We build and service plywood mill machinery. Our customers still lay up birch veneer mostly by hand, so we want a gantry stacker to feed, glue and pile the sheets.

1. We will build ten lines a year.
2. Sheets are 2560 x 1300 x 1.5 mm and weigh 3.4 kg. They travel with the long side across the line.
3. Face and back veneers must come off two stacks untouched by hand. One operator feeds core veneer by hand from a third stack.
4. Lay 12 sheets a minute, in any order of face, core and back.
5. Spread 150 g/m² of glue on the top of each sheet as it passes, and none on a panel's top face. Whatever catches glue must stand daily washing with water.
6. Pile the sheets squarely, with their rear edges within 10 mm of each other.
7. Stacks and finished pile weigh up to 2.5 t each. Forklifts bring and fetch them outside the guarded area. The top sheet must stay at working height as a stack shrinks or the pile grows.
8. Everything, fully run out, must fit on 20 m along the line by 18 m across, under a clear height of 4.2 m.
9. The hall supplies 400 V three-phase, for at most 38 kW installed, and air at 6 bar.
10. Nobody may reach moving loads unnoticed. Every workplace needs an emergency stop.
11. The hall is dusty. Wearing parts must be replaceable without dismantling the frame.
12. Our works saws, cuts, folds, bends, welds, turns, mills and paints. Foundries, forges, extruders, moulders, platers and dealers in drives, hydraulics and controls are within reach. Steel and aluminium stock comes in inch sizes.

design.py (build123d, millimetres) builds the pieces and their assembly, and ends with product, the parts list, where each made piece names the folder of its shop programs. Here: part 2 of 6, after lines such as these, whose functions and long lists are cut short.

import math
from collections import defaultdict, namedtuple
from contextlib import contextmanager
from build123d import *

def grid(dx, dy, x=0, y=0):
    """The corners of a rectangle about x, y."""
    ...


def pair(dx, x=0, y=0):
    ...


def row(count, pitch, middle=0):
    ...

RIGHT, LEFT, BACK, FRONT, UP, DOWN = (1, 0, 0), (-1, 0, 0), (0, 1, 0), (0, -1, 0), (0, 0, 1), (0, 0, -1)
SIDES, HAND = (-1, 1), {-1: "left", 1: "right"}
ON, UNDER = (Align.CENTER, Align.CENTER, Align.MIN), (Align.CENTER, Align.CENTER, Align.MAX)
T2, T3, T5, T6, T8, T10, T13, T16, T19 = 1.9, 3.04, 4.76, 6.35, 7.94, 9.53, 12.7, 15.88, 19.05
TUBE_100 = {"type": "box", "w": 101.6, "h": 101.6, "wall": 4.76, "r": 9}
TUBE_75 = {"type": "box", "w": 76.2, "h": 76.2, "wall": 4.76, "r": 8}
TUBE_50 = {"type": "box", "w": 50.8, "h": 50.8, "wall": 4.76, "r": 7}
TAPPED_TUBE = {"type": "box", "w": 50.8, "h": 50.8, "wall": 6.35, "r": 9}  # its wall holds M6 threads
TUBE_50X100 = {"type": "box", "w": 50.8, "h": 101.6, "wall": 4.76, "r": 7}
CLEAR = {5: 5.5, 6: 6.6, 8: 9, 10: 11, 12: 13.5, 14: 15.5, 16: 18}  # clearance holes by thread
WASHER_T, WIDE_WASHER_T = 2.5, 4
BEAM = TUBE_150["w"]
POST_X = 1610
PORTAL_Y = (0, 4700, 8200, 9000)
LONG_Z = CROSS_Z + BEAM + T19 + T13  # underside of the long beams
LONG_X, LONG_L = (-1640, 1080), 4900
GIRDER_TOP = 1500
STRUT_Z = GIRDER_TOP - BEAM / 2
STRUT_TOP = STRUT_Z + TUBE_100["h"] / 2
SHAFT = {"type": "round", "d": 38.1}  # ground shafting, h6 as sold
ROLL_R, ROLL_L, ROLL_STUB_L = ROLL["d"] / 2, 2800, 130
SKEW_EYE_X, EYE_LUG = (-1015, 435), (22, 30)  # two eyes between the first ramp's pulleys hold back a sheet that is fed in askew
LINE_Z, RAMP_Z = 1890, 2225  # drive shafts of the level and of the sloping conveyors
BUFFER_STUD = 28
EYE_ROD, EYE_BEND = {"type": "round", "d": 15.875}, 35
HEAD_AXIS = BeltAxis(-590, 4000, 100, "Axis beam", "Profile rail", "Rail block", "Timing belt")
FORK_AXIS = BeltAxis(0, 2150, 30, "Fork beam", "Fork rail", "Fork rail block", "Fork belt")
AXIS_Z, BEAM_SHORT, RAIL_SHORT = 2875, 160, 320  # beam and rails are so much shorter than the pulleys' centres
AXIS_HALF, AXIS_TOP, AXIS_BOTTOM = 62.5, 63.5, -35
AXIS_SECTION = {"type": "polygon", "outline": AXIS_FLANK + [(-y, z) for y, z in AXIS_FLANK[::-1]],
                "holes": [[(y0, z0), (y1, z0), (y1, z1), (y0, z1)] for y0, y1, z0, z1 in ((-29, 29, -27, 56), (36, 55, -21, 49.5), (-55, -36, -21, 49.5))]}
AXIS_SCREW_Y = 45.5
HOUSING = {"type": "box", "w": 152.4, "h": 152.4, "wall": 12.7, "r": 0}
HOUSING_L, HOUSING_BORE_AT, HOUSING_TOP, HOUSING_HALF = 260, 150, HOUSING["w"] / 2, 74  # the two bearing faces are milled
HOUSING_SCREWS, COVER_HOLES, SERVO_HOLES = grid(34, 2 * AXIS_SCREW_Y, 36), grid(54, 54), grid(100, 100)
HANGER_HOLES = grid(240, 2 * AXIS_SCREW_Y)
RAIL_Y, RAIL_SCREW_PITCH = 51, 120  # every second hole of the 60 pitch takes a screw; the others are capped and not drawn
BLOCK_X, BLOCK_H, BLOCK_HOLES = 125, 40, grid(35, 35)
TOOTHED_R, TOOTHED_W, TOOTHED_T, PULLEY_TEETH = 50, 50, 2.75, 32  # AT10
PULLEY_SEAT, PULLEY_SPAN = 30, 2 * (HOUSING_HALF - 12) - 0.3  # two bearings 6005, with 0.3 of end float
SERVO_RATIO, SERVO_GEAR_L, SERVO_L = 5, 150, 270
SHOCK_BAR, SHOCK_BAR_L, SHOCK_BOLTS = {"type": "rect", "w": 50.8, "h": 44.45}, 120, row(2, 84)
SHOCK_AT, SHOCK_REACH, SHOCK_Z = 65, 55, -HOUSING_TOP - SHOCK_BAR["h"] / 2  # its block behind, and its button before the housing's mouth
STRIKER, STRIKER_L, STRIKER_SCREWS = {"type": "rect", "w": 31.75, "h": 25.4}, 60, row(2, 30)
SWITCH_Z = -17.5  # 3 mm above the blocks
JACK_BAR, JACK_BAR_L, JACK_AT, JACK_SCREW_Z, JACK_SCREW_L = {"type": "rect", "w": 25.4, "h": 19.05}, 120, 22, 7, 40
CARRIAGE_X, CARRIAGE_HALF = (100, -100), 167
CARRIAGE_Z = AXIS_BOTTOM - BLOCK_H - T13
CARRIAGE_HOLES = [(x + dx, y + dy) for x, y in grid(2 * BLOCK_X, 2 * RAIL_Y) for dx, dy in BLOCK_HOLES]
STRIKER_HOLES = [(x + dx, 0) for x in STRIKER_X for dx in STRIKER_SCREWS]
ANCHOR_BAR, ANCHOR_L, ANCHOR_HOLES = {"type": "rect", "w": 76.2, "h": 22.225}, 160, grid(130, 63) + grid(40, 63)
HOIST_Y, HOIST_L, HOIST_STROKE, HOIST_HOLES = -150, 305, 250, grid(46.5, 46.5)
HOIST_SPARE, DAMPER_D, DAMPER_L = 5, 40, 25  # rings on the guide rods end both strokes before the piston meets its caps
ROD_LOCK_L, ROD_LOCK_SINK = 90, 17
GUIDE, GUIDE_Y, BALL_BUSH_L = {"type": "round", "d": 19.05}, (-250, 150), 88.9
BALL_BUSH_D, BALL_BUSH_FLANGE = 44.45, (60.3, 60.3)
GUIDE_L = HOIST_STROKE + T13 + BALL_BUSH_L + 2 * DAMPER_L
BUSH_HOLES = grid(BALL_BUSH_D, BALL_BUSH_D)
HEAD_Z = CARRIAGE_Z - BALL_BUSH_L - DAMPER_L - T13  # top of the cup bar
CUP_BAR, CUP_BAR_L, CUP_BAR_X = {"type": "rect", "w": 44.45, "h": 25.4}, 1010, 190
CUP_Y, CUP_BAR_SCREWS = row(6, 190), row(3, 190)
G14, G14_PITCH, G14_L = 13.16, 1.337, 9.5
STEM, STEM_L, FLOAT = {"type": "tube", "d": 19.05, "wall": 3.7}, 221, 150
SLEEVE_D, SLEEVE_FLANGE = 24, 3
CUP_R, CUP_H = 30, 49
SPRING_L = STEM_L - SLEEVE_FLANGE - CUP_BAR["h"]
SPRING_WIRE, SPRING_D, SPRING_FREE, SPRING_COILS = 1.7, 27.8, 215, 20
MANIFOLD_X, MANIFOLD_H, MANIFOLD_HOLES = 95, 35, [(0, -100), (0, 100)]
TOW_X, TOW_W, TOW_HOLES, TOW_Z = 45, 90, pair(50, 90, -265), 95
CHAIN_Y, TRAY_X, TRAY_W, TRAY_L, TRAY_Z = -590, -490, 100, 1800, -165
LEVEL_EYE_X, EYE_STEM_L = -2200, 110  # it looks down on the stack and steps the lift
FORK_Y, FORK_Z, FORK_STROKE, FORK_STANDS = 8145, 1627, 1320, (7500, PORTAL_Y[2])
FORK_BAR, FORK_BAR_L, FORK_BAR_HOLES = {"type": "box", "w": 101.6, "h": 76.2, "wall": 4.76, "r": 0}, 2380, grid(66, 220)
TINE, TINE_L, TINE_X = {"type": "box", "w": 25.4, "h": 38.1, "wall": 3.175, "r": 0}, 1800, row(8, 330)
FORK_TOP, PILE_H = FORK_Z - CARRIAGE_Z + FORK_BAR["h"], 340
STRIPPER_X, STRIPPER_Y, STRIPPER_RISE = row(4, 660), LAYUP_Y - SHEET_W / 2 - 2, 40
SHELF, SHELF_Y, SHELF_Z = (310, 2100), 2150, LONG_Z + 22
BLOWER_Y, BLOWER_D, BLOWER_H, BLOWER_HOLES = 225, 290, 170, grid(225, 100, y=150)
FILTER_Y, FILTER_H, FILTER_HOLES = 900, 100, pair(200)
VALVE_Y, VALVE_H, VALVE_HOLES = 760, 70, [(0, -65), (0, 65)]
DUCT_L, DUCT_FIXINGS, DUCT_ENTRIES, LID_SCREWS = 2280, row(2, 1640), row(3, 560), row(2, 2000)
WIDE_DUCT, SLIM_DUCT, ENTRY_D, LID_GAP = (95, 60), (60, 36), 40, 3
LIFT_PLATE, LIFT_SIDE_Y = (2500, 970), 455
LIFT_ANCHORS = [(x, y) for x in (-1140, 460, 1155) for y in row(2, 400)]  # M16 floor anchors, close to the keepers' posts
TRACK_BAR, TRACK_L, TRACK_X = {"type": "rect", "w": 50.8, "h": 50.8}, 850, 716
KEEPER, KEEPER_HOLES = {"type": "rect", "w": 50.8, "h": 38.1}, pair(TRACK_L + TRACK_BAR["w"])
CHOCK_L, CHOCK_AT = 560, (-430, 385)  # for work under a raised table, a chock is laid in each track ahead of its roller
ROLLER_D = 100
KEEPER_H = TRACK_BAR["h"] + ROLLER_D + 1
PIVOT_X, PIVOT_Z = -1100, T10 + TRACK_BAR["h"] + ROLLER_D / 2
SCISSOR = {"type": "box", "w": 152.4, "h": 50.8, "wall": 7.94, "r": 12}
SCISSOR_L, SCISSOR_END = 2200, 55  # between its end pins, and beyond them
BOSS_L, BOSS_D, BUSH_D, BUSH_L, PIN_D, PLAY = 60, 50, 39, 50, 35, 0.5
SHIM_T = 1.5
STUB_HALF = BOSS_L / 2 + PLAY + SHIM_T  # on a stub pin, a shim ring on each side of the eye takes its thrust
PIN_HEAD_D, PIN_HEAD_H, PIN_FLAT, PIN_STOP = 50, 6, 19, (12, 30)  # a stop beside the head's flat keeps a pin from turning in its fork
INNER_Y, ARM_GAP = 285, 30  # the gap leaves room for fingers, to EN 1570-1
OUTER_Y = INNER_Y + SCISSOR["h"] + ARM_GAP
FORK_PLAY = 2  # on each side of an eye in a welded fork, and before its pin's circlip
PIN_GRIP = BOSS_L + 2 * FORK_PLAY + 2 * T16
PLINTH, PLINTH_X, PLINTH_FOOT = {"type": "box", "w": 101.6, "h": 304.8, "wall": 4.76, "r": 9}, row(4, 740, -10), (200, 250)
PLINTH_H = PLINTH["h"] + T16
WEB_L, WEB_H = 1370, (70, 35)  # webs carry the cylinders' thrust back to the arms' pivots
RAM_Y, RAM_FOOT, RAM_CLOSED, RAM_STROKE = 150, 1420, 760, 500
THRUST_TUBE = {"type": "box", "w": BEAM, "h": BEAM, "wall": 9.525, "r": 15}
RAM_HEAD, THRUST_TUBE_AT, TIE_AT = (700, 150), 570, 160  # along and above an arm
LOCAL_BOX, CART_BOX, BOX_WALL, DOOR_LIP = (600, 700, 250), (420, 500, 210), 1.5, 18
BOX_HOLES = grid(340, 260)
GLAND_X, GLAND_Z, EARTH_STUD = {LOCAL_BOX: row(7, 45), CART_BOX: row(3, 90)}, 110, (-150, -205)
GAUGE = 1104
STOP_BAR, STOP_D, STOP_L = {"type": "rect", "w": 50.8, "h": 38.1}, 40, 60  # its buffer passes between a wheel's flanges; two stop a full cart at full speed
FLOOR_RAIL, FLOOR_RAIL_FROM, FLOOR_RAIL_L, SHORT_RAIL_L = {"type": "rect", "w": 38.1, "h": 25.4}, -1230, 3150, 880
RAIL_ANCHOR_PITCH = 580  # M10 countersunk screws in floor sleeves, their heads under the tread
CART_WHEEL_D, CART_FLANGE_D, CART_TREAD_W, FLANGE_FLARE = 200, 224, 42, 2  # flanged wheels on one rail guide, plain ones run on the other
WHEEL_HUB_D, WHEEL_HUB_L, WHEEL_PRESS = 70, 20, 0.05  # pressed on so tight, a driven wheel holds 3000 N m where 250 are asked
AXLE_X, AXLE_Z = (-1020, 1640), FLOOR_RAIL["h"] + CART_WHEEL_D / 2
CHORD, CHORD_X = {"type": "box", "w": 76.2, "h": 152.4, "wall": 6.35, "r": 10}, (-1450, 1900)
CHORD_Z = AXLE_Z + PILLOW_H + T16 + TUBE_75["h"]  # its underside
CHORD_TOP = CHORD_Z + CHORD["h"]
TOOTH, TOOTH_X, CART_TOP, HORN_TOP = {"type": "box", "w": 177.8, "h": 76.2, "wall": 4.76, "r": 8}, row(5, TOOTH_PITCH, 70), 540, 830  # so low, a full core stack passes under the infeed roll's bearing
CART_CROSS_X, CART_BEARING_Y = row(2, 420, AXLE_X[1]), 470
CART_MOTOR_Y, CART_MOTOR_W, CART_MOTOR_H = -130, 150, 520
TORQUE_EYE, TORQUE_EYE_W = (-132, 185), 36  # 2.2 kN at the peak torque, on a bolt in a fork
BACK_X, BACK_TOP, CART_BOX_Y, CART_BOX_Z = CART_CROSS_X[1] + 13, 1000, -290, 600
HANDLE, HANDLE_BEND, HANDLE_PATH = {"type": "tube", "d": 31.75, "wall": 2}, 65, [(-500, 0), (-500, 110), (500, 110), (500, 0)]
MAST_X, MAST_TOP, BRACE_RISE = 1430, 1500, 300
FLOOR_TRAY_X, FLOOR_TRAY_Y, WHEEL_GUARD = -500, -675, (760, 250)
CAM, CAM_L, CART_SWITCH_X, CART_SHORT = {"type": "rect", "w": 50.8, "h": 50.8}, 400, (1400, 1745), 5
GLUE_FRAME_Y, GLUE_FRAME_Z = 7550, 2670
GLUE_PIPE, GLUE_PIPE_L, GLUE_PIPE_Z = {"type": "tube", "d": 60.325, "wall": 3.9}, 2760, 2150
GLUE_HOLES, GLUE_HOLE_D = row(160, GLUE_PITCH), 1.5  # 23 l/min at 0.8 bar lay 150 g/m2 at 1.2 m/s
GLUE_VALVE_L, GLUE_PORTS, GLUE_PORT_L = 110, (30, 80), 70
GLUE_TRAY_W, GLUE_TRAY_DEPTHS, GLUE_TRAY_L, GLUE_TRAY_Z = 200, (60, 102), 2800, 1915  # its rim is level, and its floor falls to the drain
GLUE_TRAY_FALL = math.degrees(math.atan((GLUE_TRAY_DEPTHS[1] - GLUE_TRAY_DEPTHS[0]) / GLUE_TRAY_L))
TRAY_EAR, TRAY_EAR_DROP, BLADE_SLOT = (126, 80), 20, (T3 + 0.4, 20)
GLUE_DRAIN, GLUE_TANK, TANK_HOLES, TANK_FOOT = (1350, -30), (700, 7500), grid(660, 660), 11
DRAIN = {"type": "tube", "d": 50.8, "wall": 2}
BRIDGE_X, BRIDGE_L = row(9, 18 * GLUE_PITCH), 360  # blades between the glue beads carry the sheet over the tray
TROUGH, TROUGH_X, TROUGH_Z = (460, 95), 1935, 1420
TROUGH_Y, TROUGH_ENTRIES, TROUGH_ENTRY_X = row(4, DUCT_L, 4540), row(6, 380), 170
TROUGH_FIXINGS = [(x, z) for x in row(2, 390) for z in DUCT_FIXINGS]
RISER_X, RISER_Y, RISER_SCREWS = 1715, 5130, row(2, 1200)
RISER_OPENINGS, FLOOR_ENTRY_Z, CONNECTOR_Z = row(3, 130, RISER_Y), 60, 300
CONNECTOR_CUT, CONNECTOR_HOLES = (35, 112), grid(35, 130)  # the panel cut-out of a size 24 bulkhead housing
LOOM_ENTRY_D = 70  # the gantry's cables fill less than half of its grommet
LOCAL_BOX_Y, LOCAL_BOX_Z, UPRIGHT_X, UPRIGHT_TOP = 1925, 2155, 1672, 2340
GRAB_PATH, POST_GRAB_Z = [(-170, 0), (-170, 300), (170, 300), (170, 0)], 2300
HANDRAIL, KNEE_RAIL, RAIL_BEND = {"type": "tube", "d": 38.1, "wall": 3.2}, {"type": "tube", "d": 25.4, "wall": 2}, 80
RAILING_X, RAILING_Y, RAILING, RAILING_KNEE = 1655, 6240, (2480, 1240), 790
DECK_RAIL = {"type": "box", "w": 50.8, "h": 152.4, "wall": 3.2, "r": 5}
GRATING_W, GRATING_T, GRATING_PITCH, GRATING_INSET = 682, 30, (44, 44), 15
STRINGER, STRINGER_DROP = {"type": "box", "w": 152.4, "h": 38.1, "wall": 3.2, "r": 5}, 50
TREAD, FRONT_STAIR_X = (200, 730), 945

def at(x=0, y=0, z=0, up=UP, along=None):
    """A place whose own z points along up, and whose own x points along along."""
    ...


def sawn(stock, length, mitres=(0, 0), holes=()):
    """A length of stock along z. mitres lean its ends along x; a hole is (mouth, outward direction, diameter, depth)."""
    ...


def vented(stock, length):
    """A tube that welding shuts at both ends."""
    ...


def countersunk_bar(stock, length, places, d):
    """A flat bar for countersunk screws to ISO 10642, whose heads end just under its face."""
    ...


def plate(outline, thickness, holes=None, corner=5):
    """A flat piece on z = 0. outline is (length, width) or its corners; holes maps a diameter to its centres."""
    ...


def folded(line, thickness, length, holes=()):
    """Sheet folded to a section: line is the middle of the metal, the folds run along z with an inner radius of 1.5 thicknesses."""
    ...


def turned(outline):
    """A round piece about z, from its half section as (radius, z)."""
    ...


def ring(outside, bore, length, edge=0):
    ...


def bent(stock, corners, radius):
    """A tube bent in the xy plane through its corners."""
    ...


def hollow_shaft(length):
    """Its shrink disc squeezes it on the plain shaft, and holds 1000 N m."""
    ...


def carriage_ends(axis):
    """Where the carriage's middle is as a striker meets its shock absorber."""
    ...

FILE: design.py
def switch_places(axis):
    return [end + s * (CARRIAGE_HALF - axis.braking) for s, end in zip(SIDES, carriage_ends(axis))]


def rail_screws(axis):
    return row((axis.centres - RAIL_SHORT) // RAIL_SCREW_PITCH + 1, RAIL_SCREW_PITCH)


def axis_beam(axis, feet):
    middle, housing = (axis.centres - BEAM_SHORT) / 2, axis.centres / 2 - HOUSING_BORE_AT
    on_top = [(x + dx - axis.middle, y) for x in feet for dx, y in HANGER_HOLES] + [(s * (housing + dx), y) for s in SIDES for dx, y in HOUSING_SCREWS]
    on_top += [(JACK_AT - housing, s * AXIS_SCREW_Y) for s in SIDES]
    holes = [((y, AXIS_TOP, middle + x), BACK, 8, 16) for x, y in on_top]
    holes += [((s * RAIL_Y, AXIS_BOTTOM, middle + x), FRONT, 6, 16) for s in SIDES for x in rail_screws(axis)]
    holes += [((AXIS_HALF, SWITCH_Z, middle + x + dx - axis.middle), RIGHT, 6, 10) for x in switch_places(axis) for dx in (-12, 12)]
    return sawn(AXIS_SECTION, 2 * middle, holes=holes)


def make_axis_beam():
    return axis_beam(HEAD_AXIS, LONG_X)


def make_fork_beam():
    return axis_beam(FORK_AXIS, [FORK_Y - y for y in FORK_STANDS])


def pulley_housing(rear_holes, screw_hole):
    holes = [((0, HOUSING_TOP, HOUSING_BORE_AT), BACK, 47, HOUSING["h"])]  # seats for bearings 6005
    holes += [((x, s * HOUSING_TOP, HOUSING_BORE_AT + z), (0, s, 0), 6, 14) for s, spots in zip(SIDES, (rear_holes, COVER_HOLES)) for x, z in spots]
    holes += [((HOUSING_TOP, y, z), RIGHT, screw_hole, 14) for z, y in HOUSING_SCREWS]
    holes += [((-HOUSING_TOP, y, SHOCK_AT), LEFT, 10, 14) for y in SHOCK_BOLTS]
    with BuildPart() as housing:
        add(sawn(HOUSING, HOUSING_L, holes=holes))
        Box(2 * HOUSING["w"], 2 * HOUSING_HALF, 3 * HOUSING_L, mode=Mode.INTERSECT)
    return housing.part


def make_servo_housing():
    return pulley_housing(SERVO_HOLES, CLEAR[8])


def make_idler_housing():
    return pulley_housing(COVER_HOLES, 15)  # 7 mm of take-up: half a tooth pitch, and 1.7 for 900 N in the belt


def make_jack_block():
    holes = [((0, JACK_BAR["h"] / 2, JACK_BAR_L / 2 + s * AXIS_SCREW_Y), BACK, CLEAR[8], JACK_BAR["h"]) for s in SIDES]
    return sawn(JACK_BAR, JACK_BAR_L, holes=holes + [((JACK_BAR["w"] / 2, JACK_SCREW_Z - JACK_BAR["h"] / 2, JACK_BAR_L / 2), RIGHT, 8, JACK_BAR["w"])])


def make_housing_cap():
    inside = HOUSING["w"] - 2 * HOUSING["wall"]
    with BuildPart() as cap:  # its ribs are drawn as pressed flat
        Box(HOUSING["w"], HOUSING["h"], 5, align=ON)
        chamfer(cap.edges().group_by(Axis.Z)[-1], 3)
        Box(inside, inside, 20, align=UNDER)
        Box(inside - 6, inside - 6, 20, align=UNDER, mode=Mode.SUBTRACT)
    return cap.part


def make_bearing_cover():
    with BuildPart() as cover:
        Cylinder(48, T3, align=ON)
        Hole(19)
        with Locations(*COVER_HOLES):
            Hole(CLEAR[6] / 2)
    return cover.part


def make_bearing_6005_outer_ring():
    return ring(47, 32.1, 12, 0.3)


def make_bearing_6005_inner_ring():
    return ring(32, 25, 12)


def pulley_shaft(end):
    half, seat, journal = PULLEY_SPAN / 2, PULLEY_SEAT / 2, 25.01 / 2  # k6
    return turned([(0, -HOUSING_HALF - 1), (11.5, -HOUSING_HALF - 1), (journal, -HOUSING_HALF), (journal, -half), (seat, -half),
                   (seat, half), (journal, half), (journal, end - 1), (11.5, end), (0, end)])


def make_idler_shaft():
    return pulley_shaft(HOUSING_HALF + 1)


def make_servo_shaft():
    return pulley_shaft(HOUSING_HALF + 45)


def make_timing_pulley():
    with BuildPart() as pulley:
        with BuildSketch():
            Circle(TOOTHED_R)
            with PolarLocations(TOOTHED_R, PULLEY_TEETH, 180 / PULLEY_TEETH):
                Trapezoid(9.6, 5, 65, rotation=90, mode=Mode.SUBTRACT)
        extrude(amount=TOOTHED_W / 2 + 0.5, both=True)
        with Locations(*[(0, 0, s * (TOOTHED_W / 2 + 1.5)) for s in SIDES]):
            Cylinder(TOOTHED_R + 5, 2)
        Cylinder(27, TOOTHED_W + 26)
        Hole(PULLEY_SEAT / 2)
    return pulley.part


def make_timing_belt(axis):
    with BuildPart() as belt:
        with BuildSketch(Plane.XZ):
            SlotCenterToCenter(axis.centres, 2 * (TOOTHED_R + TOOTHED_T))
            SlotCenterToCenter(axis.centres, 2 * TOOTHED_R, mode=Mode.SUBTRACT)
        extrude(amount=TOOTHED_W / 2, both=True)
    return belt.part


def make_servo_gearbox():
    with BuildPart() as case:
        with BuildSketch():
            RectangleRounded(120, 120, 10)
            with Locations(*SERVO_HOLES):
                Circle(CLEAR[6] / 2, mode=Mode.SUBTRACT)
        extrude(amount=10)
        Cylinder(30, 70, align=ON)
        with Locations((0, 0, 70)):
            Cylinder(45, SERVO_GEAR_L - 70, align=ON)
        Cylinder(22.05, 80, align=ON, mode=Mode.SUBTRACT)
        with Locations((0, 0, 80)):
            Cylinder(36, SERVO_GEAR_L - 80, align=ON, mode=Mode.SUBTRACT)  # ring gear
    return case.part


def make_servo_planet_carrier():
    return turned([(12.5, 4), (22, 4), (22, 80.2), (35, 80.2), (35, 140), (9.2, 140), (9.2, 105), (0, 105), (0, 48), (12.5, 48)])


def make_servo_stator():
    with BuildPart() as stator:
        with BuildSketch(Plane.XY.offset(SERVO_GEAR_L)) as frame:
            Rectangle(100, 100)
            chamfer(frame.vertices(), 14)
        extrude(amount=SERVO_L)
        with Locations((0, 58, SERVO_GEAR_L + SERVO_L - 40)):
            with GridLocations(40, 0, 2, 1):
                Box(28, 30, 40)  # power and encoder sockets
        with Locations((0, 0, SERVO_GEAR_L)):
            Cylinder(9.05, SERVO_L - 10, align=ON, mode=Mode.SUBTRACT)
        for start, length, radius in ((20, 170, 30), (205, 16, 36), (240, 8, 21)):  # rooms for magnets, brake and encoder
            with Locations((0, 0, SERVO_GEAR_L + start)):
                Cylinder(radius, length, align=ON, mode=Mode.SUBTRACT)
    return stator.part


def make_servo_rotor():
    with BuildPart() as rotor:
        with Locations((0, 0, 106)):
            Cylinder(9, SERVO_GEAR_L + SERVO_L - 117, align=ON)
        for start, length, radius in ((20.2, 169.6, 29.3), (208, 10, 34), (243, 2, 19)):
            with Locations((0, 0, SERVO_GEAR_L + start)):
                Cylinder(radius, length, align=ON)
    return rotor.part


def rail_outline(gap=0):
    flank = [(11.5 + gap, 0), (11.5 + gap, 8), (8.3 + gap, 11), (8.3 + gap, 14), (11.5 + gap, 17), (11.5 + gap, 22 + gap)]
    return flank + [(-y, z) for y, z in flank[::-1]]


def make_profile_rail(axis):
    with BuildPart() as rail:
        with BuildSketch(Plane.YZ):
            Polygon(*rail_outline(), align=None)
        extrude(amount=(axis.centres - RAIL_SHORT) / 2, both=True)
        with Locations(*[(x, 0, 22) for x in rail_screws(axis)]):
            CounterBoreHole(3.5, 5.5, 9)
    return rail.part


def make_rail_block():
    with BuildPart() as block:
        with BuildSketch(Plane.YZ):
            with Locations((0, BLOCK_H)):
                Rectangle(48, 34.5, align=(Align.CENTER, Align.MAX))
            Polygon(*rail_outline(0.03), align=None, mode=Mode.SUBTRACT)
        extrude(amount=42, both=True)
        with Locations(*[(x, y, BLOCK_H) for x, y in BLOCK_HOLES]):
            Hole(3, 9)
    return block.part


def make_shock_block():
    holes = [((0, SHOCK_BAR["h"] / 2, SHOCK_BAR_L / 2 + y), BACK, CLEAR[10], SHOCK_BAR["h"]) for y in SHOCK_BOLTS]
    return sawn(SHOCK_BAR, SHOCK_BAR_L, holes=holes + [((SHOCK_BAR["w"] / 2, 0, SHOCK_BAR_L / 2), RIGHT, 33, SHOCK_BAR["w"])])


def make_shock_absorber():
    tip = SHOCK_AT - SHOCK_BAR["w"] / 2 + SHOCK_REACH  # drawn in one with its nut and its rod, which is out
    return turned([(0, -77), (15, -77), (16.5, -75), (16.5, 0), (19.8, 0), (19.8, 6.5), (16.5, 6.5), (16.5, tip - 62), (5, tip - 62), (5, tip - 12),
                   (12.5, tip - 12), (12.5, tip), (0, tip)])


def make_striker():
    return sawn(STRIKER, STRIKER_L, holes=[((0, STRIKER["h"] / 2, STRIKER_L / 2 + x), BACK, CLEAR[8], STRIKER["h"]) for x in STRIKER_SCREWS])


def make_end_buffer():
    return turned([(0, -BUFFER_STUD), (5, -BUFFER_STUD), (5, 0), (STOP_D / 2, 0), (STOP_D / 2, STOP_L), (0, STOP_L)])


def make_limit_switch():
    return plate((40, 40), 12, {CLEAR[6]: pair(24)}, 3)


def make_carriage_plate():
    half = CARRIAGE_HALF
    outline = [(-50, -295), (half, -295), (half, 85), (45, 195), (-45, 195), (-half, 85), (-half, -85)]
    return plate(outline, T13, {
        CLEAR[6]: ANCHOR_HOLES + CARRIAGE_HOLES, CLEAR[8]: [(x, HOIST_Y + y) for x, y in HOIST_HOLES], 8: TOW_HOLES + STRIKER_HOLES,
        5: [(dx, y + dy) for y in GUIDE_Y for dx, dy in BUSH_HOLES], 24: [(0, y) for y in (HOIST_Y, *GUIDE_Y)]}, 8)


def make_belt_anchor():
    return sawn(ANCHOR_BAR, ANCHOR_L, holes=[((y, ANCHOR_BAR["h"] / 2, ANCHOR_L / 2 + x), BACK, CLEAR[6], ANCHOR_BAR["h"]) for x, y in ANCHOR_HOLES])


def make_belt_clamp():
    with BuildPart() as clamp:  # it holds each end of the belt by eight teeth, drawn as a plain groove
        Box(ANCHOR_L, ANCHOR_BAR["w"], 12, align=ON)
        Box(ANCHOR_L, TOOTHED_W + 1, TOOTHED_T + 0.05, align=ON, mode=Mode.SUBTRACT)
        with Locations(*ANCHOR_HOLES):
            Hole(3)
    return clamp.part


def make_hoist_cylinder():
    with BuildPart() as barrel:
        with BuildSketch():
            RectangleRounded(66, 66, 7)
            with PolarLocations(32, 4):
                Rectangle(7, 5.2, mode=Mode.SUBTRACT)  # slots for the reed switches
        extrude(amount=HOIST_L)
        Cylinder(10.1, 20, align=ON, mode=Mode.SUBTRACT)
        with Locations((0, 0, 20)):
            Cylinder(25, HOIST_STROKE + 2 * HOIST_SPARE + 15, align=ON, mode=Mode.SUBTRACT)
        with Locations(*HOIST_HOLES):
            Cylinder(4, 16, align=ON, mode=Mode.SUBTRACT)
    return barrel.part


def make_hoist_cylinder_rod():
    end, piston = HEAD_Z - CARRIAGE_Z, 20 + HOIST_SPARE + HOIST_STROKE
    return turned([(5, end), (10, end), (10, piston), (24.9, piston), (24.9, piston + 15), (0, piston + 15), (0, end + 16), (5, end + 16)])


def make_ball_bush():
    with BuildPart() as bush:
        Box(*BALL_BUSH_FLANGE, 8, align=ON)
        Cylinder(BALL_BUSH_D / 2, BALL_BUSH_L, align=ON)
        Hole(GUIDE["d"] / 2 + 0.02)
        with Locations(*BUSH_HOLES):
            Hole(CLEAR[5] / 2)
    return bush.part


def make_rod_lock():
    with BuildPart() as lock:
        with BuildSketch():
            RectangleRounded(66, 66, 7)
        extrude(amount=ROD_LOCK_L)
        Hole(10.1)
        with Locations(*[(x, y, ROD_LOCK_L) for x, y in HOIST_HOLES]):
            CounterBoreHole(CLEAR[8] / 2, 7, ROD_LOCK_SINK)
    return lock.part


def make_guide_rod():
    return sawn(GUIDE, GUIDE_L, holes=[((0, 0, 0), DOWN, 10, 18), ((0, 0, GUIDE_L), UP, 10, 18)])


def make_damper_ring():
    return ring(DAMPER_D, GUIDE["d"] - 0.25, DAMPER_L)


def make_stop_disc():
    return ring(DAMPER_D, CLEAR[10], T5)


def make_head_plate():
    outline = [(-25, -275), (60, -275), (CUP_BAR_X + 35, -215), (CUP_BAR_X + 35, 215), (100, 215), (-25, 175)]
    return plate(outline, T13, {
        CLEAR[10]: [(0, y) for y in (HOIST_Y, *GUIDE_Y)], CLEAR[8]: [(CUP_BAR_X, y) for y in CUP_BAR_SCREWS],
        40: [(CUP_BAR_X, y) for y in CUP_Y[2:4]], 6: [(MANIFOLD_X, y) for _, y in MANIFOLD_HOLES], 60: [(25, y) for y in row(3, 80)]}, 10)


def make_cup_bar():
    spots = [(y, SLEEVE_D) for y in CUP_Y] + [(y, 8) for y in CUP_BAR_SCREWS]
    return sawn(CUP_BAR, CUP_BAR_L, holes=[((0, CUP_BAR["h"] / 2, CUP_BAR_L / 2 + y), BACK, d, CUP_BAR["h"]) for y, d in spots])


def make_stem_bush():
    bore, seat, end = STEM["d"] / 2 + 0.08, SLEEVE_D / 2 + 0.03, SLEEVE_FLANGE + FLOAT - STEM_L
    return turned([(bore + 0.5, -SLEEVE_FLANGE), (14, -SLEEVE_FLANGE), (14, 0), (seat, 0), (seat, CUP_BAR["h"]), (seat - 0.3, CUP_BAR["h"] + 1),
                   (seat - 0.3, -end), (bore + 0.5, -end), (bore, -end - 0.5), (bore, 0.5 - SLEEVE_FLANGE)])


def make_cup_stem():
    return sawn(STEM, STEM_L, holes=[((0, 0, 0), DOWN, G14, 11), ((0, 0, STEM_L), UP, G14, 11)])  # G1/4 at both ends, made tight with thread sealant


def make_stem_washer():
    return ring(28, 15, WASHER_T)


def make_stem_spring():
    return ring(SPRING_D, SPRING_D - 2 * SPRING_WIRE, SPRING_L)


def make_suction_cup_fitting():
    with BuildPart() as fitting:
        with BuildSketch():
            RegularPolygon(8.5, 6, major_radius=False)
        extrude(amount=-6)
        Cylinder(G14 / 2, G14_L, align=ON)
        Cylinder(6, 15, align=UNDER)
        Hole(3)
    return fitting.part


def make_suction_cup():
    outside = [(9.2, -6), (9.2, -15), (27.6, -24.6), (27.6, -26.7), (16.4, -36.3), (CUP_R, -CUP_H)]
    return turned(outside + [(r - 3.2, z) for r, z in outside[::-1]])


def make_stem_fitting():
    with BuildPart() as fitting:
        with BuildSketch():
            RegularPolygon(9.5, 6, major_radius=False)
        extrude(amount=8)
        Cylinder(8, 22, align=ON)
        Cylinder(G14 / 2, G14_L, align=UNDER)
        Hole(4)
    return fitting.part


def make_vacuum_manifold():
    with BuildPart() as manifold:
        Box(44, 224, MANIFOLD_H, align=ON)
        with Locations(*[at(22, y, MANIFOLD_H / 2, RIGHT) for y in row(len(CUP_Y), 30)]):
            Cylinder(8, 12, align=ON)
        with Locations(*MANIFOLD_HOLES):
            Hole(CLEAR[6] / 2)
    return manifold.part


def make_tow_arm():
    foot = CARRIAGE_Z + T13 + T5 / 2
    line = [(-240, foot), (-330, foot), (-500, TOW_Z), (CHAIN_Y - 35, TOW_Z)]
    return folded(line, T5, TOW_W, [((y, foot, x - TOW_X), BACK, CLEAR[8]) for x, y in TOW_HOLES])


def channel(width, height, thickness, length, holes=()):
    """An open channel of these outer sizes, its back on y = 0."""
    half = (width - thickness) / 2
    return folded([(-half, height), (-half, thickness / 2), (half, thickness / 2), (half, height)], thickness, length, holes)


def make_chain_tray():
    return channel(TRAY_W, 45, T3, TRAY_L, [((x, T3 / 2, z), BACK, 7) for x, z in grid(60, TRAY_L - 200, 0, TRAY_L / 2)])  # M6 floor anchors, beside the chain


def make_eye_stem():
    return sawn(EYE_ROD, EYE_STEM_L)


def make_eye_lug():
    return plate(EYE_LUG, T6, corner=2)


def make_tray_hanger():
    return sawn(TUBE_50, LONG_Z - AXIS_Z - TRAY_Z)


def make_fork_stand():
    return sawn(TUBE_75, FORK_Z - AXIS_TOP - T13 - STRUT_TOP)


def make_fork_plate():
    return plate((2 * CARRIAGE_HALF, 270), T13, {CLEAR[6]: ANCHOR_HOLES + CARRIAGE_HOLES, 8: STRIKER_HOLES, 10: FORK_BAR_HOLES}, 8)


def make_fork_bar():
    face, middle, through = FORK_BAR["h"] / 2, FORK_BAR_L / 2, FORK_BAR["wall"] + 1
    holes = [((x, s * face, middle + y), (0, s, 0), d, through) for x, y in FORK_BAR_HOLES for s, d in ((1, CLEAR[10]), (-1, 20))]
    heads = [((x, face, middle + y), BACK, 14, through) for x, y in ANCHOR_HOLES if abs(x) < FORK_BAR["w"] / 2]  # room for the belt clamp's screws
    return sawn(FORK_BAR, FORK_BAR_L, holes=holes + heads)


def make_tine():
    return sawn(TINE, TINE_L)


def make_stripper():
    """A sheet rides up its back and drops behind its edge."""
    edge, top = STRIPPER_Y - PORTAL_Y[-1] - TUBE_100["w"] / 2, FORK_TOP + STRIPPER_RISE - STRUT_Z
    return plate([(0, -40), (edge - 30, 40), (edge, 160), (edge, top), (edge - 15, top), (edge - 150, top - 60), (0, 40)], T8, corner=3)


def make_blower_shelf():
    holes = [(x, s * (y + dy)) for s in SIDES for y, spots in ((BLOWER_Y, BLOWER_HOLES), (FILTER_Y, FILTER_HOLES)) for x, dy in spots]
    return plate(SHELF, T8, {8: holes, 200: [(0, y) for y in row(3, 660)]}, 8)


def make_blower():
    rim = BLOWER_D / 2
    with BuildPart() as blower:
        with BuildSketch(Plane.XY.offset(BLOWER_H)):
            with Locations((rim - 52, 0)):
                Circle(44)
            Rectangle(rim - 52, 50, align=(Align.MIN, Align.CENTER))
        revolve(axis=Axis((0, 0, BLOWER_H), BACK))
        with BuildSketch(Plane(at(0, 0, BLOWER_H, BACK))):
            with PolarLocations(rim - 42, 24):
                Rectangle(84, 5)  # cooling ribs
        extrude(amount=47, both=True)
        with BuildSketch(Plane(at(0, 20, BLOWER_H, BACK))):
            Circle(72)
            with PolarLocations(76, 24, 7.5):
                Rectangle(14, 4)
        extrude(amount=240)
        with Locations(at(0, 260, BLOWER_H, BACK)):
            Cylinder(88, 85, align=ON)
        fillet(blower.edges().group_by(Axis.Y)[-1], 20)
        with Locations(at(0, 345, BLOWER_H, BACK)):
            Hole(52, 5)  # fan inlet
        with Locations((0, 170, BLOWER_H + 95)):
            Box(90, 90, 55)  # terminal box
        with Locations(*[at(x, 10, 50, BACK) for x, _ in pair(115)]):
            Box(80, 92, 270, align=ON)  # silencers
        with Locations(at(90, 250, 50, RIGHT)):
            Cylinder(22, 55, align=ON)  # the relief valve lets cooling air in while the cups are shut
        with BuildSketch():
            with Locations((0, 150)):
                RectangleRounded(255, 140, 10)
            with Locations(*BLOWER_HOLES):
                Circle(CLEAR[8] / 2, mode=Mode.SUBTRACT)
        extrude(amount=5)
    return blower.part


def make_vacuum_filter():
    with BuildPart() as can:
        with Locations(at(0, 0, FILTER_H, BACK)):
            Cylinder(85, 170)
            fillet(can.edges().filter_by(GeomType.CIRCLE), 15)
            with Locations((0, 0, 45)):
                Cylinder(90, 14)  # rim of the lid
        with Locations((0, -45, FILTER_H)):
            Cylinder(30, 105, align=ON)
        Box(60, 60, 30, align=ON)
        Box(230, 60, 5, align=ON)
        with Locations(*FILTER_HOLES):
            Hole(CLEAR[8] / 2)
    return can.part


def make_valve_pad():
    return plate((90, 170), T13, {8: VALVE_HOLES})


def make_vacuum_valve():
    with BuildPart() as valve:
        Box(80, 160, 5, align=ON)
        Box(80, 90, VALVE_H, align=ON)
        Cylinder(30, VALVE_H + 20, align=ON)
        with Locations(*VALVE_HOLES):
            Hole(CLEAR[8] / 2)
    return valve.part


def make_junction_box():
    with BuildPart() as box:
        Box(260, 105, 120, align=ON)
        fillet(box.edges().filter_by(Axis.Z), 6)
        add(plate((80, 160), 5, {CLEAR[8]: VALVE_HOLES}))
    return box.part


def duct(size, length=DUCT_L, screws=LID_SCREWS, holes=()):
    """A cable channel; holes are (across, along from the middle, diameter) in its back."""
    width, height = size
    pilots = [(((width - T2) / 2, height - 10, length / 2 + z), RIGHT, 3.2) for z in screws]
    return channel(width, height, T2, length, pilots + [((x, T2 / 2, length / 2 + z), BACK, d) for x, z, d in holes])


def duct_lid(size, length=DUCT_L, screws=LID_SCREWS, holes=()):
    width = size[0] + 2 * T2 + 1
    clear = [(((T2 - width) / 2, T2 + LID_GAP + 10, length / 2 + z), RIGHT, 4.5) for z in screws]
    return channel(width, 25, T2, length, clear + [((-x, T2 / 2, length / 2 + z), BACK, d) for x, z, d in holes])


def make_wide_duct():
    return duct(WIDE_DUCT, holes=[(0, z, CLEAR[8]) for z in DUCT_FIXINGS])


def make_wide_duct_lid():
    return duct_lid(WIDE_DUCT, holes=[(0, z, ENTRY_D) for z in DUCT_ENTRIES])


def make_slim_duct():
    return duct(SLIM_DUCT, holes=[(0, z, CLEAR[8]) for z in DUCT_FIXINGS])

def make_slim_duct_lid():
    return duct_lid(SLIM_DUCT)


def make_grommet(hole, wall):
    r = hole / 2 + 0.2  # squeezed in its hole
    return turned([(r - 3, 2), (r + 4, 2), (r + 4, 0), (r, 0), (r, -wall), (r + 1, -wall), (r, -wall - 3), (r - 3, -wall - 3)])


def make_lid_screw():
    with BuildPart() as screw:
        Cylinder(4, 3.1, align=ON)
        fillet(screw.edges().sort_by(Axis.Z)[-1], 1.5)
        Cylinder(2.1, 9.5, align=UNDER)
    return screw.part


def make_lift_plate():
    with BuildPart() as sheet:
        with BuildSketch():
            RectangleRounded(*LIFT_PLATE, 15)
            for x, length, width in ((-450, 1000, 160), (830, 560, 460)):
                with Locations((x, 0)):
                    RectangleRounded(length, width, 50, mode=Mode.SUBTRACT)  # service openings
            with Locations(*LIFT_ANCHORS):
                Circle(10, mode=Mode.SUBTRACT)
        extrude(amount=T10)
    return sheet.part


def make_lift_side():
    return sawn(TUBE_50X100, LIFT_PLATE[0] - 10)


def make_lift_end():
    return vented(TUBE_50, 2 * LIFT_SIDE_Y - TUBE_50X100["w"])


def make_roller_track():
    return sawn(TRACK_BAR, TRACK_L)


def make_keeper_post():
    return sawn(TRACK_BAR, KEEPER_H, holes=[((0, 0, KEEPER_H), UP, 16, 30)])


def make_roller_keeper():
    length = TRACK_L + 2 * TRACK_BAR["w"]
    return countersunk_bar(KEEPER, length, [length / 2 + x for x, _ in KEEPER_HOLES], 16)


def make_service_chock():
    return sawn(TRACK_BAR, CHOCK_L)


def make_pivot_lug():
    return plate([(-80, T10 - PIVOT_Z), (80, T10 - PIVOT_Z), (38, 42), (-38, 42)], T16, {PIN_D + 0.5: [(0, 0)]}, 8)


def make_base_web():
    foot, (root, tip) = T10 - PIVOT_Z, WEB_H
    return plate([(-80, foot), (WEB_L, foot), (WEB_L, foot + tip), (62, foot + root), (38, 42), (-38, 42)], T16, {PIN_D + 0.5: [(0, 0)]}, 8)


def make_plinth_tube():
    return sawn(PLINTH, LIFT_PLATE[1] - 10)


def make_plinth_foot():
    return plate(PLINTH_FOOT, T16, {18: pair(150)}, 10)  # M16 floor anchors


def make_thrust_lug():
    (x, z), face, top = RAM_HEAD, THRUST_TUBE_AT + BEAM / 2, BEAM / 2
    outline = [(face - 135, top), (face, top), (face, -55), (face + 25, -55), (x + 44, z - 10), (x + 30, z + 42), (x - 40, z + 42), (face - 135, top + 20)]
    return plate(outline, T16, {PIN_D + 0.5: [RAM_HEAD]}, 4)


def scissor_arm(sizes):
    holes = [((0, SCISSOR["h"] / 2, SCISSOR_END + k * SCISSOR_L / 2), BACK, d, SCISSOR["h"]) for k, d in enumerate(sizes)]
    return sawn(SCISSOR, SCISSOR_L + 2 * SCISSOR_END, holes=holes)


def make_inner_arm():
    return scissor_arm((BOSS_D, 42, 42))


def make_outer_arm():
    return scissor_arm((BOSS_D, BOSS_D, 42))


def make_thrust_tube():
    return vented(THRUST_TUBE, 2 * INNER_Y - SCISSOR["h"])


def make_inner_tie():
    return vented(TUBE_75, 2 * INNER_Y - SCISSOR["h"])


def make_outer_tie():
    return vented(TUBE_75, 2 * OUTER_Y - SCISSOR["h"])


def bushed(outside):
    r, bore, half = outside / 2, BUSH_D / 2, BOSS_L / 2
    return turned([(bore + 0.8, -half), (r - 1, -half), (r, 1 - half), (r, half - 1), (r - 1, half), (bore + 0.8, half), (bore, half - 0.8), (bore, 0.8 - half)])


def make_arm_boss():
    return bushed(BOSS_D - 0.2)


def make_lift_roller():
    return bushed(ROLLER_D)


def make_pivot_bush():
    with BuildPart() as bush:
        Cylinder(BUSH_D / 2, BUSH_L)
        Hole(PIN_D / 2 + 0.01)
    return bush.part


def grooved_end(z):
    """The end of a 35 pin from z on, with its groove to DIN 471."""
    r = PIN_D / 2 - 0.02
    return [(r, z), (16.5, z), (16.5, z + 1.6), (r, z + 1.6), (r, z + 5), (r - 1, z + 6), (0, z + 6)]


def make_pivot_pin():
    head, rim = -PIN_GRIP / 2, PIN_HEAD_D / 2
    with BuildPart() as headed:
        add(turned([(0, head - PIN_HEAD_H), (rim - 1, head - PIN_HEAD_H), (rim, head - PIN_HEAD_H + 1), (rim, head), (PIN_D / 2 - 0.02, head),
                    *grooved_end(PIN_GRIP / 2 + FORK_PLAY)]))
        with Locations((PIN_FLAT + rim / 2, 0, head)):
            Box(rim, PIN_HEAD_D, PIN_HEAD_H, align=UNDER, mode=Mode.SUBTRACT)
    return headed.part


def make_pin_stop():
    return plate(PIN_STOP, T6, corner=2)


def make_shim_ring():
    return ring(45, PIN_D + 0.1, SHIM_T)  # its thickness is chosen to suit the fork as welded


def make_stub_pin():
    shoulder, root = -STUB_HALF, INNER_Y - OUTER_Y - BOSS_L / 2
    return turned([(0, root), (19.9, root), (20.9, root + 1), (20.9, shoulder), (PIN_D / 2 - 0.02, shoulder), *grooved_end(STUB_HALF)])


def ram_eye(x, neck):
    with BuildSketch() as eye:
        with Locations((x, 0)):
            Circle(35)
            with Locations((neck / 2, 0)):
                Rectangle(abs(neck), 50)
            Circle(PIN_D / 2 + 0.1, mode=Mode.SUBTRACT)
    return Plane.XZ * eye.sketch


def make_lift_cylinder():
    with BuildPart() as barrel:
        extrude(ram_eye(0, 45), amount=BOSS_L / 2, both=True)
        with Locations(at(62, 0, 0, RIGHT)):
            Cylinder(47.5, 638, align=ON)
            Cylinder(27, 20, align=UNDER)
        with Locations((120, 0, 0), (640, 0, 0)):
            Cylinder(15, 60, align=ON)  # ports G1/2
        with Locations(at(90, 0, 0, RIGHT)):
            Cylinder(40, RAM_STROKE + 60, align=ON, mode=Mode.SUBTRACT)
            Cylinder(22.55, RAM_CLOSED, align=ON, mode=Mode.SUBTRACT)
    return barrel.part


def make_lift_cylinder_rod():
    with BuildPart() as rod:
        extrude(ram_eye(RAM_CLOSED, -45), amount=BOSS_L / 2, both=True)
        with Locations(at(90, 0, 0, RIGHT)):
            Cylinder(39.95, 60, align=ON)
            Cylinder(22.5, RAM_CLOSED - 130, align=ON)
    return rod.part


def make_hydraulic_power_unit():
    with BuildPart() as unit:
        Box(700, 500, 60, align=ON)
        Box(600, 400, 420, align=ON)
        with Locations((130, 0, 420)):
            Cylinder(110, 380, align=ON)
        with Locations((-170, 0, 420)):
            Box(140, 280, 130, align=ON)
    return unit.part


def enclosure(size):
    """A wall box lying on its back, with y up."""
    width, height, depth = size
    with BuildPart() as box:
        Box(width, height, depth - DOOR_LIP, align=ON)
        fillet(box.edges().filter_by(Axis.Z), 4)
        Box(width - 2 * BOX_WALL - 6, height - 2 * BOX_WALL - 6, depth - BOX_WALL, align=ON)
        with Locations((0, 0, BOX_WALL)):
            Box(width - 2 * BOX_WALL, height - 2 * BOX_WALL, depth - DOOR_LIP - 2 * BOX_WALL, align=ON, mode=Mode.SUBTRACT)
            Box(width - 4 * BOX_WALL - 6, height - 4 * BOX_WALL - 6, depth, align=ON, mode=Mode.SUBTRACT)
        with Locations(*BOX_HOLES):
            Hole(CLEAR[6] / 2)
        with Locations(*[at(x, -height / 2, GLAND_Z, FRONT) for x in GLAND_X[size]]):
            Hole(12.6, 5)  # for M25 glands
        with Locations(EARTH_STUD):
            Cylinder(4, 20, align=ON)
    return box.part


def door(size):
    width, height = size[0] - 6, size[1] - 6
    with BuildPart() as leaf:
        Box(width, height, DOOR_LIP - 2, align=UNDER)
        Box(width - 2 * BOX_WALL, height - 2 * BOX_WALL, DOOR_LIP, align=UNDER, mode=Mode.SUBTRACT)
        Box(width, height, BOX_WALL, align=UNDER)
        with Locations(*[(45 - width / 2, y) for y in row(2, height - 160)]):
            Cylinder(14, 6, align=ON)  # locks
        with Locations(EARTH_STUD):
            Cylinder(3, 14, align=UNDER)
    return leaf.part


def make_local_box():
    return enclosure(LOCAL_BOX)


def make_local_box_door():
    return door(LOCAL_BOX)


def make_cart_box():
    return enclosure(CART_BOX)


def make_cart_box_door():
    return door(CART_BOX)


def make_cable_gland():
    with BuildPart() as gland:
        with BuildSketch():
            RegularPolygon(15, 6, major_radius=False)
        extrude(amount=7.2)
        Cylinder(14.5, 30, align=ON)
        Cylinder(12.5, 9, align=UNDER)
        Hole(8.5)
    return gland.part


def make_gland_nut():
    with BuildPart() as nut:
        with BuildSketch():
            RegularPolygon(16, 6, major_radius=False)
            Circle(12.5, mode=Mode.SUBTRACT)
        extrude(amount=6)
    return nut.part


def make_din_rail():
    half = [(13.5, 0), (13.5, 6.5), (17.5, 6.5), (17.5, 7.5), (12.5, 7.5), (12.5, 1)]
    with BuildPart() as rail:
        with BuildSketch(Plane.YZ):
            Polygon(*half, *[(-y, z) for y, z in half[::-1]], align=None)
        extrude(amount=190, both=True)
        with Locations(*[(x, 0) for x, _ in BOX_HOLES[::2]]):
            Hole(CLEAR[6] / 2)
    return rail.part


def make_rail_module(slices, pitch, height, depth):
    with BuildPart() as module:
        with Locations((0, 0, 3)):
            Box(slices * pitch, height, depth - 13, align=ON)
            with GridLocations(pitch, 0, slices, 1):
                Box(pitch - 2, height / 2, depth - 3, align=ON)
        Box(slices * pitch, 35, 7.5, align=ON, mode=Mode.SUBTRACT)
    return module.part


def floor_rail(length):
    return countersunk_bar(FLOOR_RAIL, length, row(length // RAIL_ANCHOR_PITCH + 1, RAIL_ANCHOR_PITCH, length / 2), 10)


def make_floor_rail():
    return floor_rail(FLOOR_RAIL_L)


def make_short_floor_rail():
    return floor_rail(SHORT_RAIL_L)


def make_rail_stop():
    return sawn(STOP_BAR, (CART_WHEEL_D + STOP_D) / 2, holes=[((0, STOP_BAR["h"] / 2, CART_WHEEL_D / 2), BACK, 10, STOP_BAR["h"])])


def make_cart_chord():
    return vented(CHORD, CHORD_X[1] - CHORD_X[0])


def make_chord_cap():
    return plate((CHORD["w"] - 3, CHORD["h"] - 3), T6, corner=8)


def make_cart_cross_tube():
    return vented(CHORD, GAUGE - CHORD["w"])


def make_cart_tooth():
    return vented(TOOTH, CART_TOP - T6 - CHORD_TOP)


def make_tooth_cap():
    return plate((TOOTH["w"] - 3, TOOTH["h"] - 3), T6, corner=7)


def make_cart_horn():
    return vented(CHORD, HORN_TOP - T6 - CHORD_TOP)


def make_tall_cart_tooth():
    return vented(TOOTH, CART_TOP + PLINTH_H - T6 - CHORD_TOP)


def make_tall_cart_horn():
    return vented(CHORD, HORN_TOP + PLINTH_H - T6 - CHORD_TOP)


def make_switch_pad():
    return plate((60, 34), T10, {6: pair(24)}, 3)


def make_slowing_cam():
    return sawn(CAM, CAM_L, holes=[((14, CAM["h"] / 2, z), BACK, 9, CAM["h"]) for z in row(2, 280, CAM_L / 2)])  # M8 floor anchors, beside the switch's way


def make_axle_stringer():
    return sawn(TUBE_75, CART_CROSS_X[1] - CART_CROSS_X[0] + CHORD["w"])


def make_wheel_plate():
    return plate((260, PIN_GRIP + 10), T16)


def make_wheel_guard():
    return plate(WHEEL_GUARD, T5, corner=12)


def make_wheel_cheek():
    top = CHORD_Z - T16 - AXLE_Z
    return plate([(-50, -45), (50, -45), (120, top), (-120, top)], T16, {PIN_D + 0.5: [(0, 0)]}, 8)


def wheel_rim(flanged):
    half, tread, flange, flank = BOSS_L / 2, CART_WHEEL_D / 2, CART_FLANGE_D / 2, CART_TREAD_W / 2
    side = [(flange - 1, half), (flange, half - 1), (flange, flank + FLANGE_FLARE), (tread, flank)] if flanged else [(tread - 1, half), (tread, half - 1)]
    return [(r, -z) for r, z in side] + side[::-1]


def idle_wheel(flanged):
    bore, half = BUSH_D / 2, BOSS_L / 2
    return turned([(bore + 0.8, -half), *wheel_rim(flanged), (bore + 0.8, half), (bore, half - 0.8), (bore, 0.8 - half)])


def pressed_wheel(flanged):
    bore, half, hub, end = (SHAFT["d"] - WHEEL_PRESS) / 2, BOSS_L / 2, WHEEL_HUB_D / 2, BOSS_L / 2 + WHEEL_HUB_L
    return turned([(bore + 1, -half), *wheel_rim(flanged), (hub, half), (hub, end - 1), (hub - 1, end), (bore + 1, end), (bore, end - 4), (bore, 1 - half)])


def make_cart_wheel():
    return idle_wheel(flanged=True)


def make_plain_wheel():
    return idle_wheel(flanged=False)


def make_driven_wheel():
    return pressed_wheel(flanged=True)


def make_plain_driven_wheel():
    return pressed_wheel(flanged=False)


def make_cart_axle():
    return sawn(SHAFT, GAUGE + BOSS_L)


def make_torque_lug():
    root = CART_CROSS_X[0] + CHORD["w"] / 2 - AXLE_X[1] - TORQUE_EYE[0]
    return plate([(root, -35), (25, -22), (25, 22), (root, 35)], T10, {CLEAR[10]: [(0, 0)]}, 3)


def make_cart_gearmotor():
    with BuildPart() as unit:
        with BuildSketch():
            with Locations((0, 70)):
                RectangleRounded(180, 300, 30)
        extrude(amount=CART_MOTOR_W)
        with BuildSketch(Plane(at(0, 220, CART_MOTOR_W / 2, BACK))):
            RectangleRounded(200, 200, 15)  # hood over motor and brake
        extrude(amount=CART_MOTOR_H - 220)
        with Locations(at(0, CART_MOTOR_H, CART_MOTOR_W / 2, BACK)):
            with GridLocations(20, 0, 8, 1):
                Box(9, 150, 8, mode=Mode.SUBTRACT)
        Cylinder(28.05, CART_MOTOR_W, align=ON, mode=Mode.SUBTRACT)
        with BuildSketch(Plane.XY.offset(CART_MOTOR_W / 2)):
            with Locations(TORQUE_EYE):
                Circle(30)
                Polygon((0, -30), (75, -90), (75, 30), (0, 30), align=None)
                Circle(5.2, mode=Mode.SUBTRACT)
        extrude(amount=TORQUE_EYE_W / 2, both=True)
    return unit.part


def make_cart_gearmotor_output():
    return hollow_shaft(CART_MOTOR_W)


def make_cart_upright():
    holes = [((TUBE_50["w"] / 2, 0, CART_BOX_Z + z - CHORD_TOP), RIGHT, 6, 8) for _, z in BOX_HOLES[:2]]
    return sawn(TAPPED_TUBE, BACK_TOP - TUBE_50["h"] - CHORD_TOP, holes=holes)


def make_cart_top_tube():
    return sawn(TUBE_50, GAUGE + TUBE_50["w"])


def make_knee_brace():
    return sawn(TUBE_50, BRACE_RISE * math.sqrt(2), (45, -45))


def make_cart_handle():
    return bent(HANDLE, HANDLE_PATH, HANDLE_BEND)


def make_stack_mast():
    return sawn(TUBE_50, MAST_TOP - CHORD_TOP)


def make_glue_frame_arm():
    return sawn(TUBE_100, PORTAL_Y[2] - BEAM / 2 - GLUE_FRAME_Y + TUBE_100["w"] / 2)


def make_glue_frame_tube():
    return vented(TUBE_100, 2 * POST_X - TUBE_100["w"])


def make_pipe_hanger():
    """A hook, from which the pipe lifts out for washing."""
    top, seat = GLUE_FRAME_Z - TUBE_100["h"] / 2 - GLUE_PIPE_Z, GLUE_PIPE["d"] + 0.8
    with BuildPart() as hanger:
        add(plate([(-85, -55), (46, -55), (46, 25), (0, 25), (0, 110), (40, 150), (40, top), (-40, top), (-85, 150)], T16))
        with BuildSketch():
            with Locations((0.28, 40.28)):
                SlotCenterToCenter(80, seat, rotation=90)
        extrude(amount=T16, mode=Mode.SUBTRACT)
        with Locations(at(0, 0, T16 / 2, RIGHT)):
            Cylinder(5, 50, align=ON, mode=Mode.SUBTRACT)  # M10 set screw
    return hanger.part


def make_glue_pipe():
    return sawn(GLUE_PIPE, GLUE_PIPE_L, holes=[((0, -GLUE_PIPE["d"] / 2, GLUE_PIPE_L / 2 + x), FRONT, GLUE_HOLE_D, 6) for x in GLUE_HOLES])


def make_pipe_spigot():
    r = GLUE_PIPE["d"] / 2
    return turned([(10, 0), (r, 0), (r, 8), (13, 8), (13, 22), (12.2, 22), (12.2, 23.6), (13, 23.6), (13, 38), (12, 40), (10, 40)])  # the clip presses the hose into the groove


def make_glue_valve():
    with BuildPart() as valve:
        Cylinder(GLUE_PIPE["d"] / 2, GLUE_VALVE_L, align=ON)
        with Locations(at(0, 0, GLUE_VALVE_L / 2, BACK)):
            Cylinder(18, 60, align=ON)
            with Locations((0, 0, 60)):
                Cylinder(38, 110, align=ON)  # actuator
        with Locations(*[at(0, 0, z, RIGHT) for z in GLUE_PORTS]):
            Cylinder(13, GLUE_PORT_L, align=ON)
            Cylinder(10, GLUE_PORT_L, align=ON, mode=Mode.SUBTRACT)
        Cylinder(12, GLUE_VALVE_L - 12, align=ON, mode=Mode.SUBTRACT)
    return valve.part


def make_hose_clip():
    return ring(33.6, 26, 12)  # drawn with the hose's wall under it


def make_drain_spigot():
    return sawn(DRAIN, 45)


def make_bridge_blade():
    """It lies in two slots of the tray's rim, and lifts out for washing."""
    inside, top, seat = GLUE_TRAY_W / 2 - T3 - 0.5, LINE_Z + ROLL_R - GLUE_TRAY_Z, -BLADE_SLOT[1]
    under = [(inside, seat - 15), (inside, seat), (inside + 15, seat)]
    return plate([*under, (BRIDGE_L / 2, top - 6), (BRIDGE_L / 2, top), (-inside, top), (-BRIDGE_L / 2, top - 12), (-BRIDGE_L / 2, top - 18),
                  *[(-y, z) for y, z in under[::-1]]], T3, corner=0)


def glue_tray_rim():
    """The middle of the tray's rim, in the tray's own frame."""
    return Pos(0, sum(GLUE_TRAY_DEPTHS) / 2, GLUE_TRAY_L / 2) * Rot(-GLUE_TRAY_FALL, 0, 0)


def make_glue_tray():
    drain = ((GLUE_DRAIN[1], T3 / 2, GLUE_TRAY_L / 2 + GLUE_DRAIN[0]), BACK, DRAIN["d"] + 0.4)
    with BuildPart() as tray:
        add(channel(GLUE_TRAY_W, GLUE_TRAY_DEPTHS[1] + 5, T3, GLUE_TRAY_L, [drain]))
        with Locations(glue_tray_rim() * at(up=BACK)):
            Box(2 * GLUE_TRAY_W, 2 * GLUE_TRAY_L, 100, align=ON, mode=Mode.SUBTRACT)
            with Locations(*[(0, x) for x in BRIDGE_X]):
                Box(2 * GLUE_TRAY_W, BLADE_SLOT[0], 2 * BLADE_SLOT[1], mode=Mode.SUBTRACT)
    return tray.part


def make_glue_tray_end():
    return plate((GLUE_TRAY_W, GLUE_TRAY_DEPTHS[1]), T3, corner=2)


def make_tray_ear():
    return plate(TRAY_EAR, T5, {10: [(TRAY_EAR[0] / 2 - 15.5, 0)]})


def make_glue_skid():
    return plate((900, 800), T16, {10: TANK_HOLES, 18: grid(840, 740), 500: [(0, 0)]}, 20)


def make_glue_tank():
    with BuildPart() as skid:
        add(plate((720, 720), TANK_FOOT, {CLEAR[10]: TANK_HOLES}))
        with Locations((400, 0, 150)):
            Box(200, 200, 60)
        Cylinder(340, 850, align=ON)
        fillet(skid.edges().sort_by(Axis.Z)[-1], 30)
        with Locations((-150, 0, 850)):
            Cylinder(24, 90, align=ON)  # the return cock: shut for gluing, open for washing
        with Locations((-230, 0, 895)):
            Box(130, 20, 8)
        with Locations(at(470, -340, 150, BACK)):
            Cylinder(85, 300, align=ON)
            Cylinder(50, 680, align=ON)
    return skid.part


TROUGH_HOLES = [(x, z, CLEAR[6] + 0.4) for x, z in TROUGH_FIXINGS]


def make_trough_bracket():
    reach = TROUGH_X - POST_X - BEAM / 2
    return sawn(TAPPED_TUBE, reach + TROUGH[0] / 2, holes=[((0, TUBE_50["h"] / 2, reach + x), BACK, 6, 8) for x, _ in TROUGH_FIXINGS[::2]])


def make_trough():
    return duct(TROUGH, holes=TROUGH_HOLES)


def make_riser_trough():
    return duct(TROUGH, holes=TROUGH_HOLES + [(RISER_X + TROUGH[1] / 2 - TROUGH_X, TROUGH_Y[2] - y, 80) for y in RISER_OPENINGS])


def trough_lid(sizes):
    return duct_lid(TROUGH, holes=[(-TROUGH_ENTRY_X, z, d) for z, d in zip(TROUGH_ENTRIES, sizes)])


def make_trough_lid():
    return trough_lid([ENTRY_D] * len(TROUGH_ENTRIES))


def make_loom_lid():
    return trough_lid([ENTRY_D] * (len(TROUGH_ENTRIES) - 1) + [LOOM_ENTRY_D])


def make_trough_end():
    return plate(TROUGH, T2, {9: [(x, y) for x in row(7, 60) for y in row(2, 40)]})


def make_riser():
    holes = [(y - RISER_Y, FLOOR_ENTRY_Z - TROUGH_Z / 2, 76) for y in RISER_OPENINGS]
    holes += [(y - RISER_Y + x, CONNECTOR_Z + z - TROUGH_Z / 2, 3.2) for y in RISER_OPENINGS for x, z in CONNECTOR_HOLES]
    with BuildPart() as riser:
        add(duct(TROUGH, TROUGH_Z, RISER_SCREWS, holes))
        with Locations(*[at(y - RISER_Y, 0, CONNECTOR_Z, BACK) for y in RISER_OPENINGS]):
            Box(*CONNECTOR_CUT, 4 * T2, mode=Mode.SUBTRACT)
    return riser.part


def make_riser_lid():
    return duct_lid(TROUGH, TROUGH_Z, RISER_SCREWS)


def make_base_connector():
    with BuildPart() as connector:
        add(plate((45, 142), 4, {4.5: CONNECTOR_HOLES}, 4))
        with BuildSketch():
            RectangleRounded(43, 120, 5)
        extrude(amount=29)
        with Locations((0, 0, 29)):
            Box(*CONNECTOR_CUT, 16, align=UNDER, mode=Mode.SUBTRACT)
        with Locations((27, 0, 20)):
            Box(14, 90, 8)  # locking lever
    return connector.part


def make_earth_lug():
    with BuildPart() as lug:
        add(plate([(-9, -8), (30, -8), (30, 8), (-9, 8)], 2, {8.4: [(0, 0)]}, 3))
        with Locations(at(22, 0, 5, RIGHT)):
            Cylinder(4.8, 18, align=ON)
    return lug.part


def make_girder_prop():
    return vented(TUBE_75, GIRDER_TOP - BEAM - T8)


def make_box_upright():
    holes = [((TUBE_50["w"] / 2, 0, LOCAL_BOX_Z + z - GIRDER_TOP), RIGHT, 6, 8) for _, z in BOX_HOLES[:2]]
    return sawn(TAPPED_TUBE, UPRIGHT_TOP - GIRDER_TOP, holes=holes)


def make_grab_hoop():
    return bent(HANDRAIL, GRAB_PATH, RAIL_BEND)


def arch(size):
    """The corners of a hoop that stands on y = 0."""
    width, height = size
    return [(-width / 2, 0), (-width / 2, height), (width / 2, height), (width / 2, 0)]


def hoop(size):
    return bent(HANDRAIL, arch(size), RAIL_BEND)


def coped(stock, between, tubes, slope=0):
    """A tube that runs from the axis of one round tube to that of another, notched to fit them; None leaves an end square."""
    bore = stock["d"] / 2 - stock["wall"]
    short = [math.sqrt((tube["d"] / 2) ** 2 - (bore - 1) ** 2) / math.cos(math.radians(slope)) if tube else 0 for tube in tubes]
    blank = sawn(stock, between - sum(short), (-slope, -slope))
    with BuildPart() as rail:
        add(Pos(0, 0, short[0]) * blank)
        for z, tube in zip((0, between), tubes):
            if tube:
                with Locations(Pos(0, 0, z) * Rot(0, 90 + slope, 0)):
                    Cylinder(tube["d"] / 2, 150, mode=Mode.SUBTRACT)
    return rail.part


def knee_rail(between):
    return coped(KNEE_RAIL, between, (HANDRAIL, HANDRAIL))


def make_railing():
    return hoop(RAILING)


def make_railing_knee_rail():
    return knee_rail(RAILING[0])


def make_baluster():
    return coped(KNEE_RAIL, RAILING[1] - RAILING_KNEE, (KNEE_RAIL, HANDRAIL))


def stair_slope(stair):
    height, treads, going = stair
    return math.atan(height / treads / going)


def stringer_top(stair):
    """Where the stringer's middle line meets the platform."""
    return stair[0] - STRINGER_DROP + TREAD[0] / 2 * math.tan(stair_slope(stair))


def stair_rail(stair):
    """The corners of a stair's handrail; x runs toward the platform's edge at 0."""
    height, treads, going = stair
    low, high = -(treads - 1) * going - 70, -45
    return [(low, 100), (low, height / treads + 1000), (high - 160, height + 960), (high, height + 960), (high, height)]


def deck_side(deck):
    return sawn(DECK_RAIL, deck[0] - DECK_RAIL["w"], (45, -45))


def deck_end(deck):
    vent = ((0, -DECK_RAIL["h"] / 2, 200), FRONT, 8, 5)
    return sawn(DECK_RAIL, deck[1] - DECK_RAIL["w"], (45, -45), [vent])


def deck_leg(deck):
    return vented(TUBE_75, deck[2] - GRATING_T - DECK_RAIL["h"] - T8)
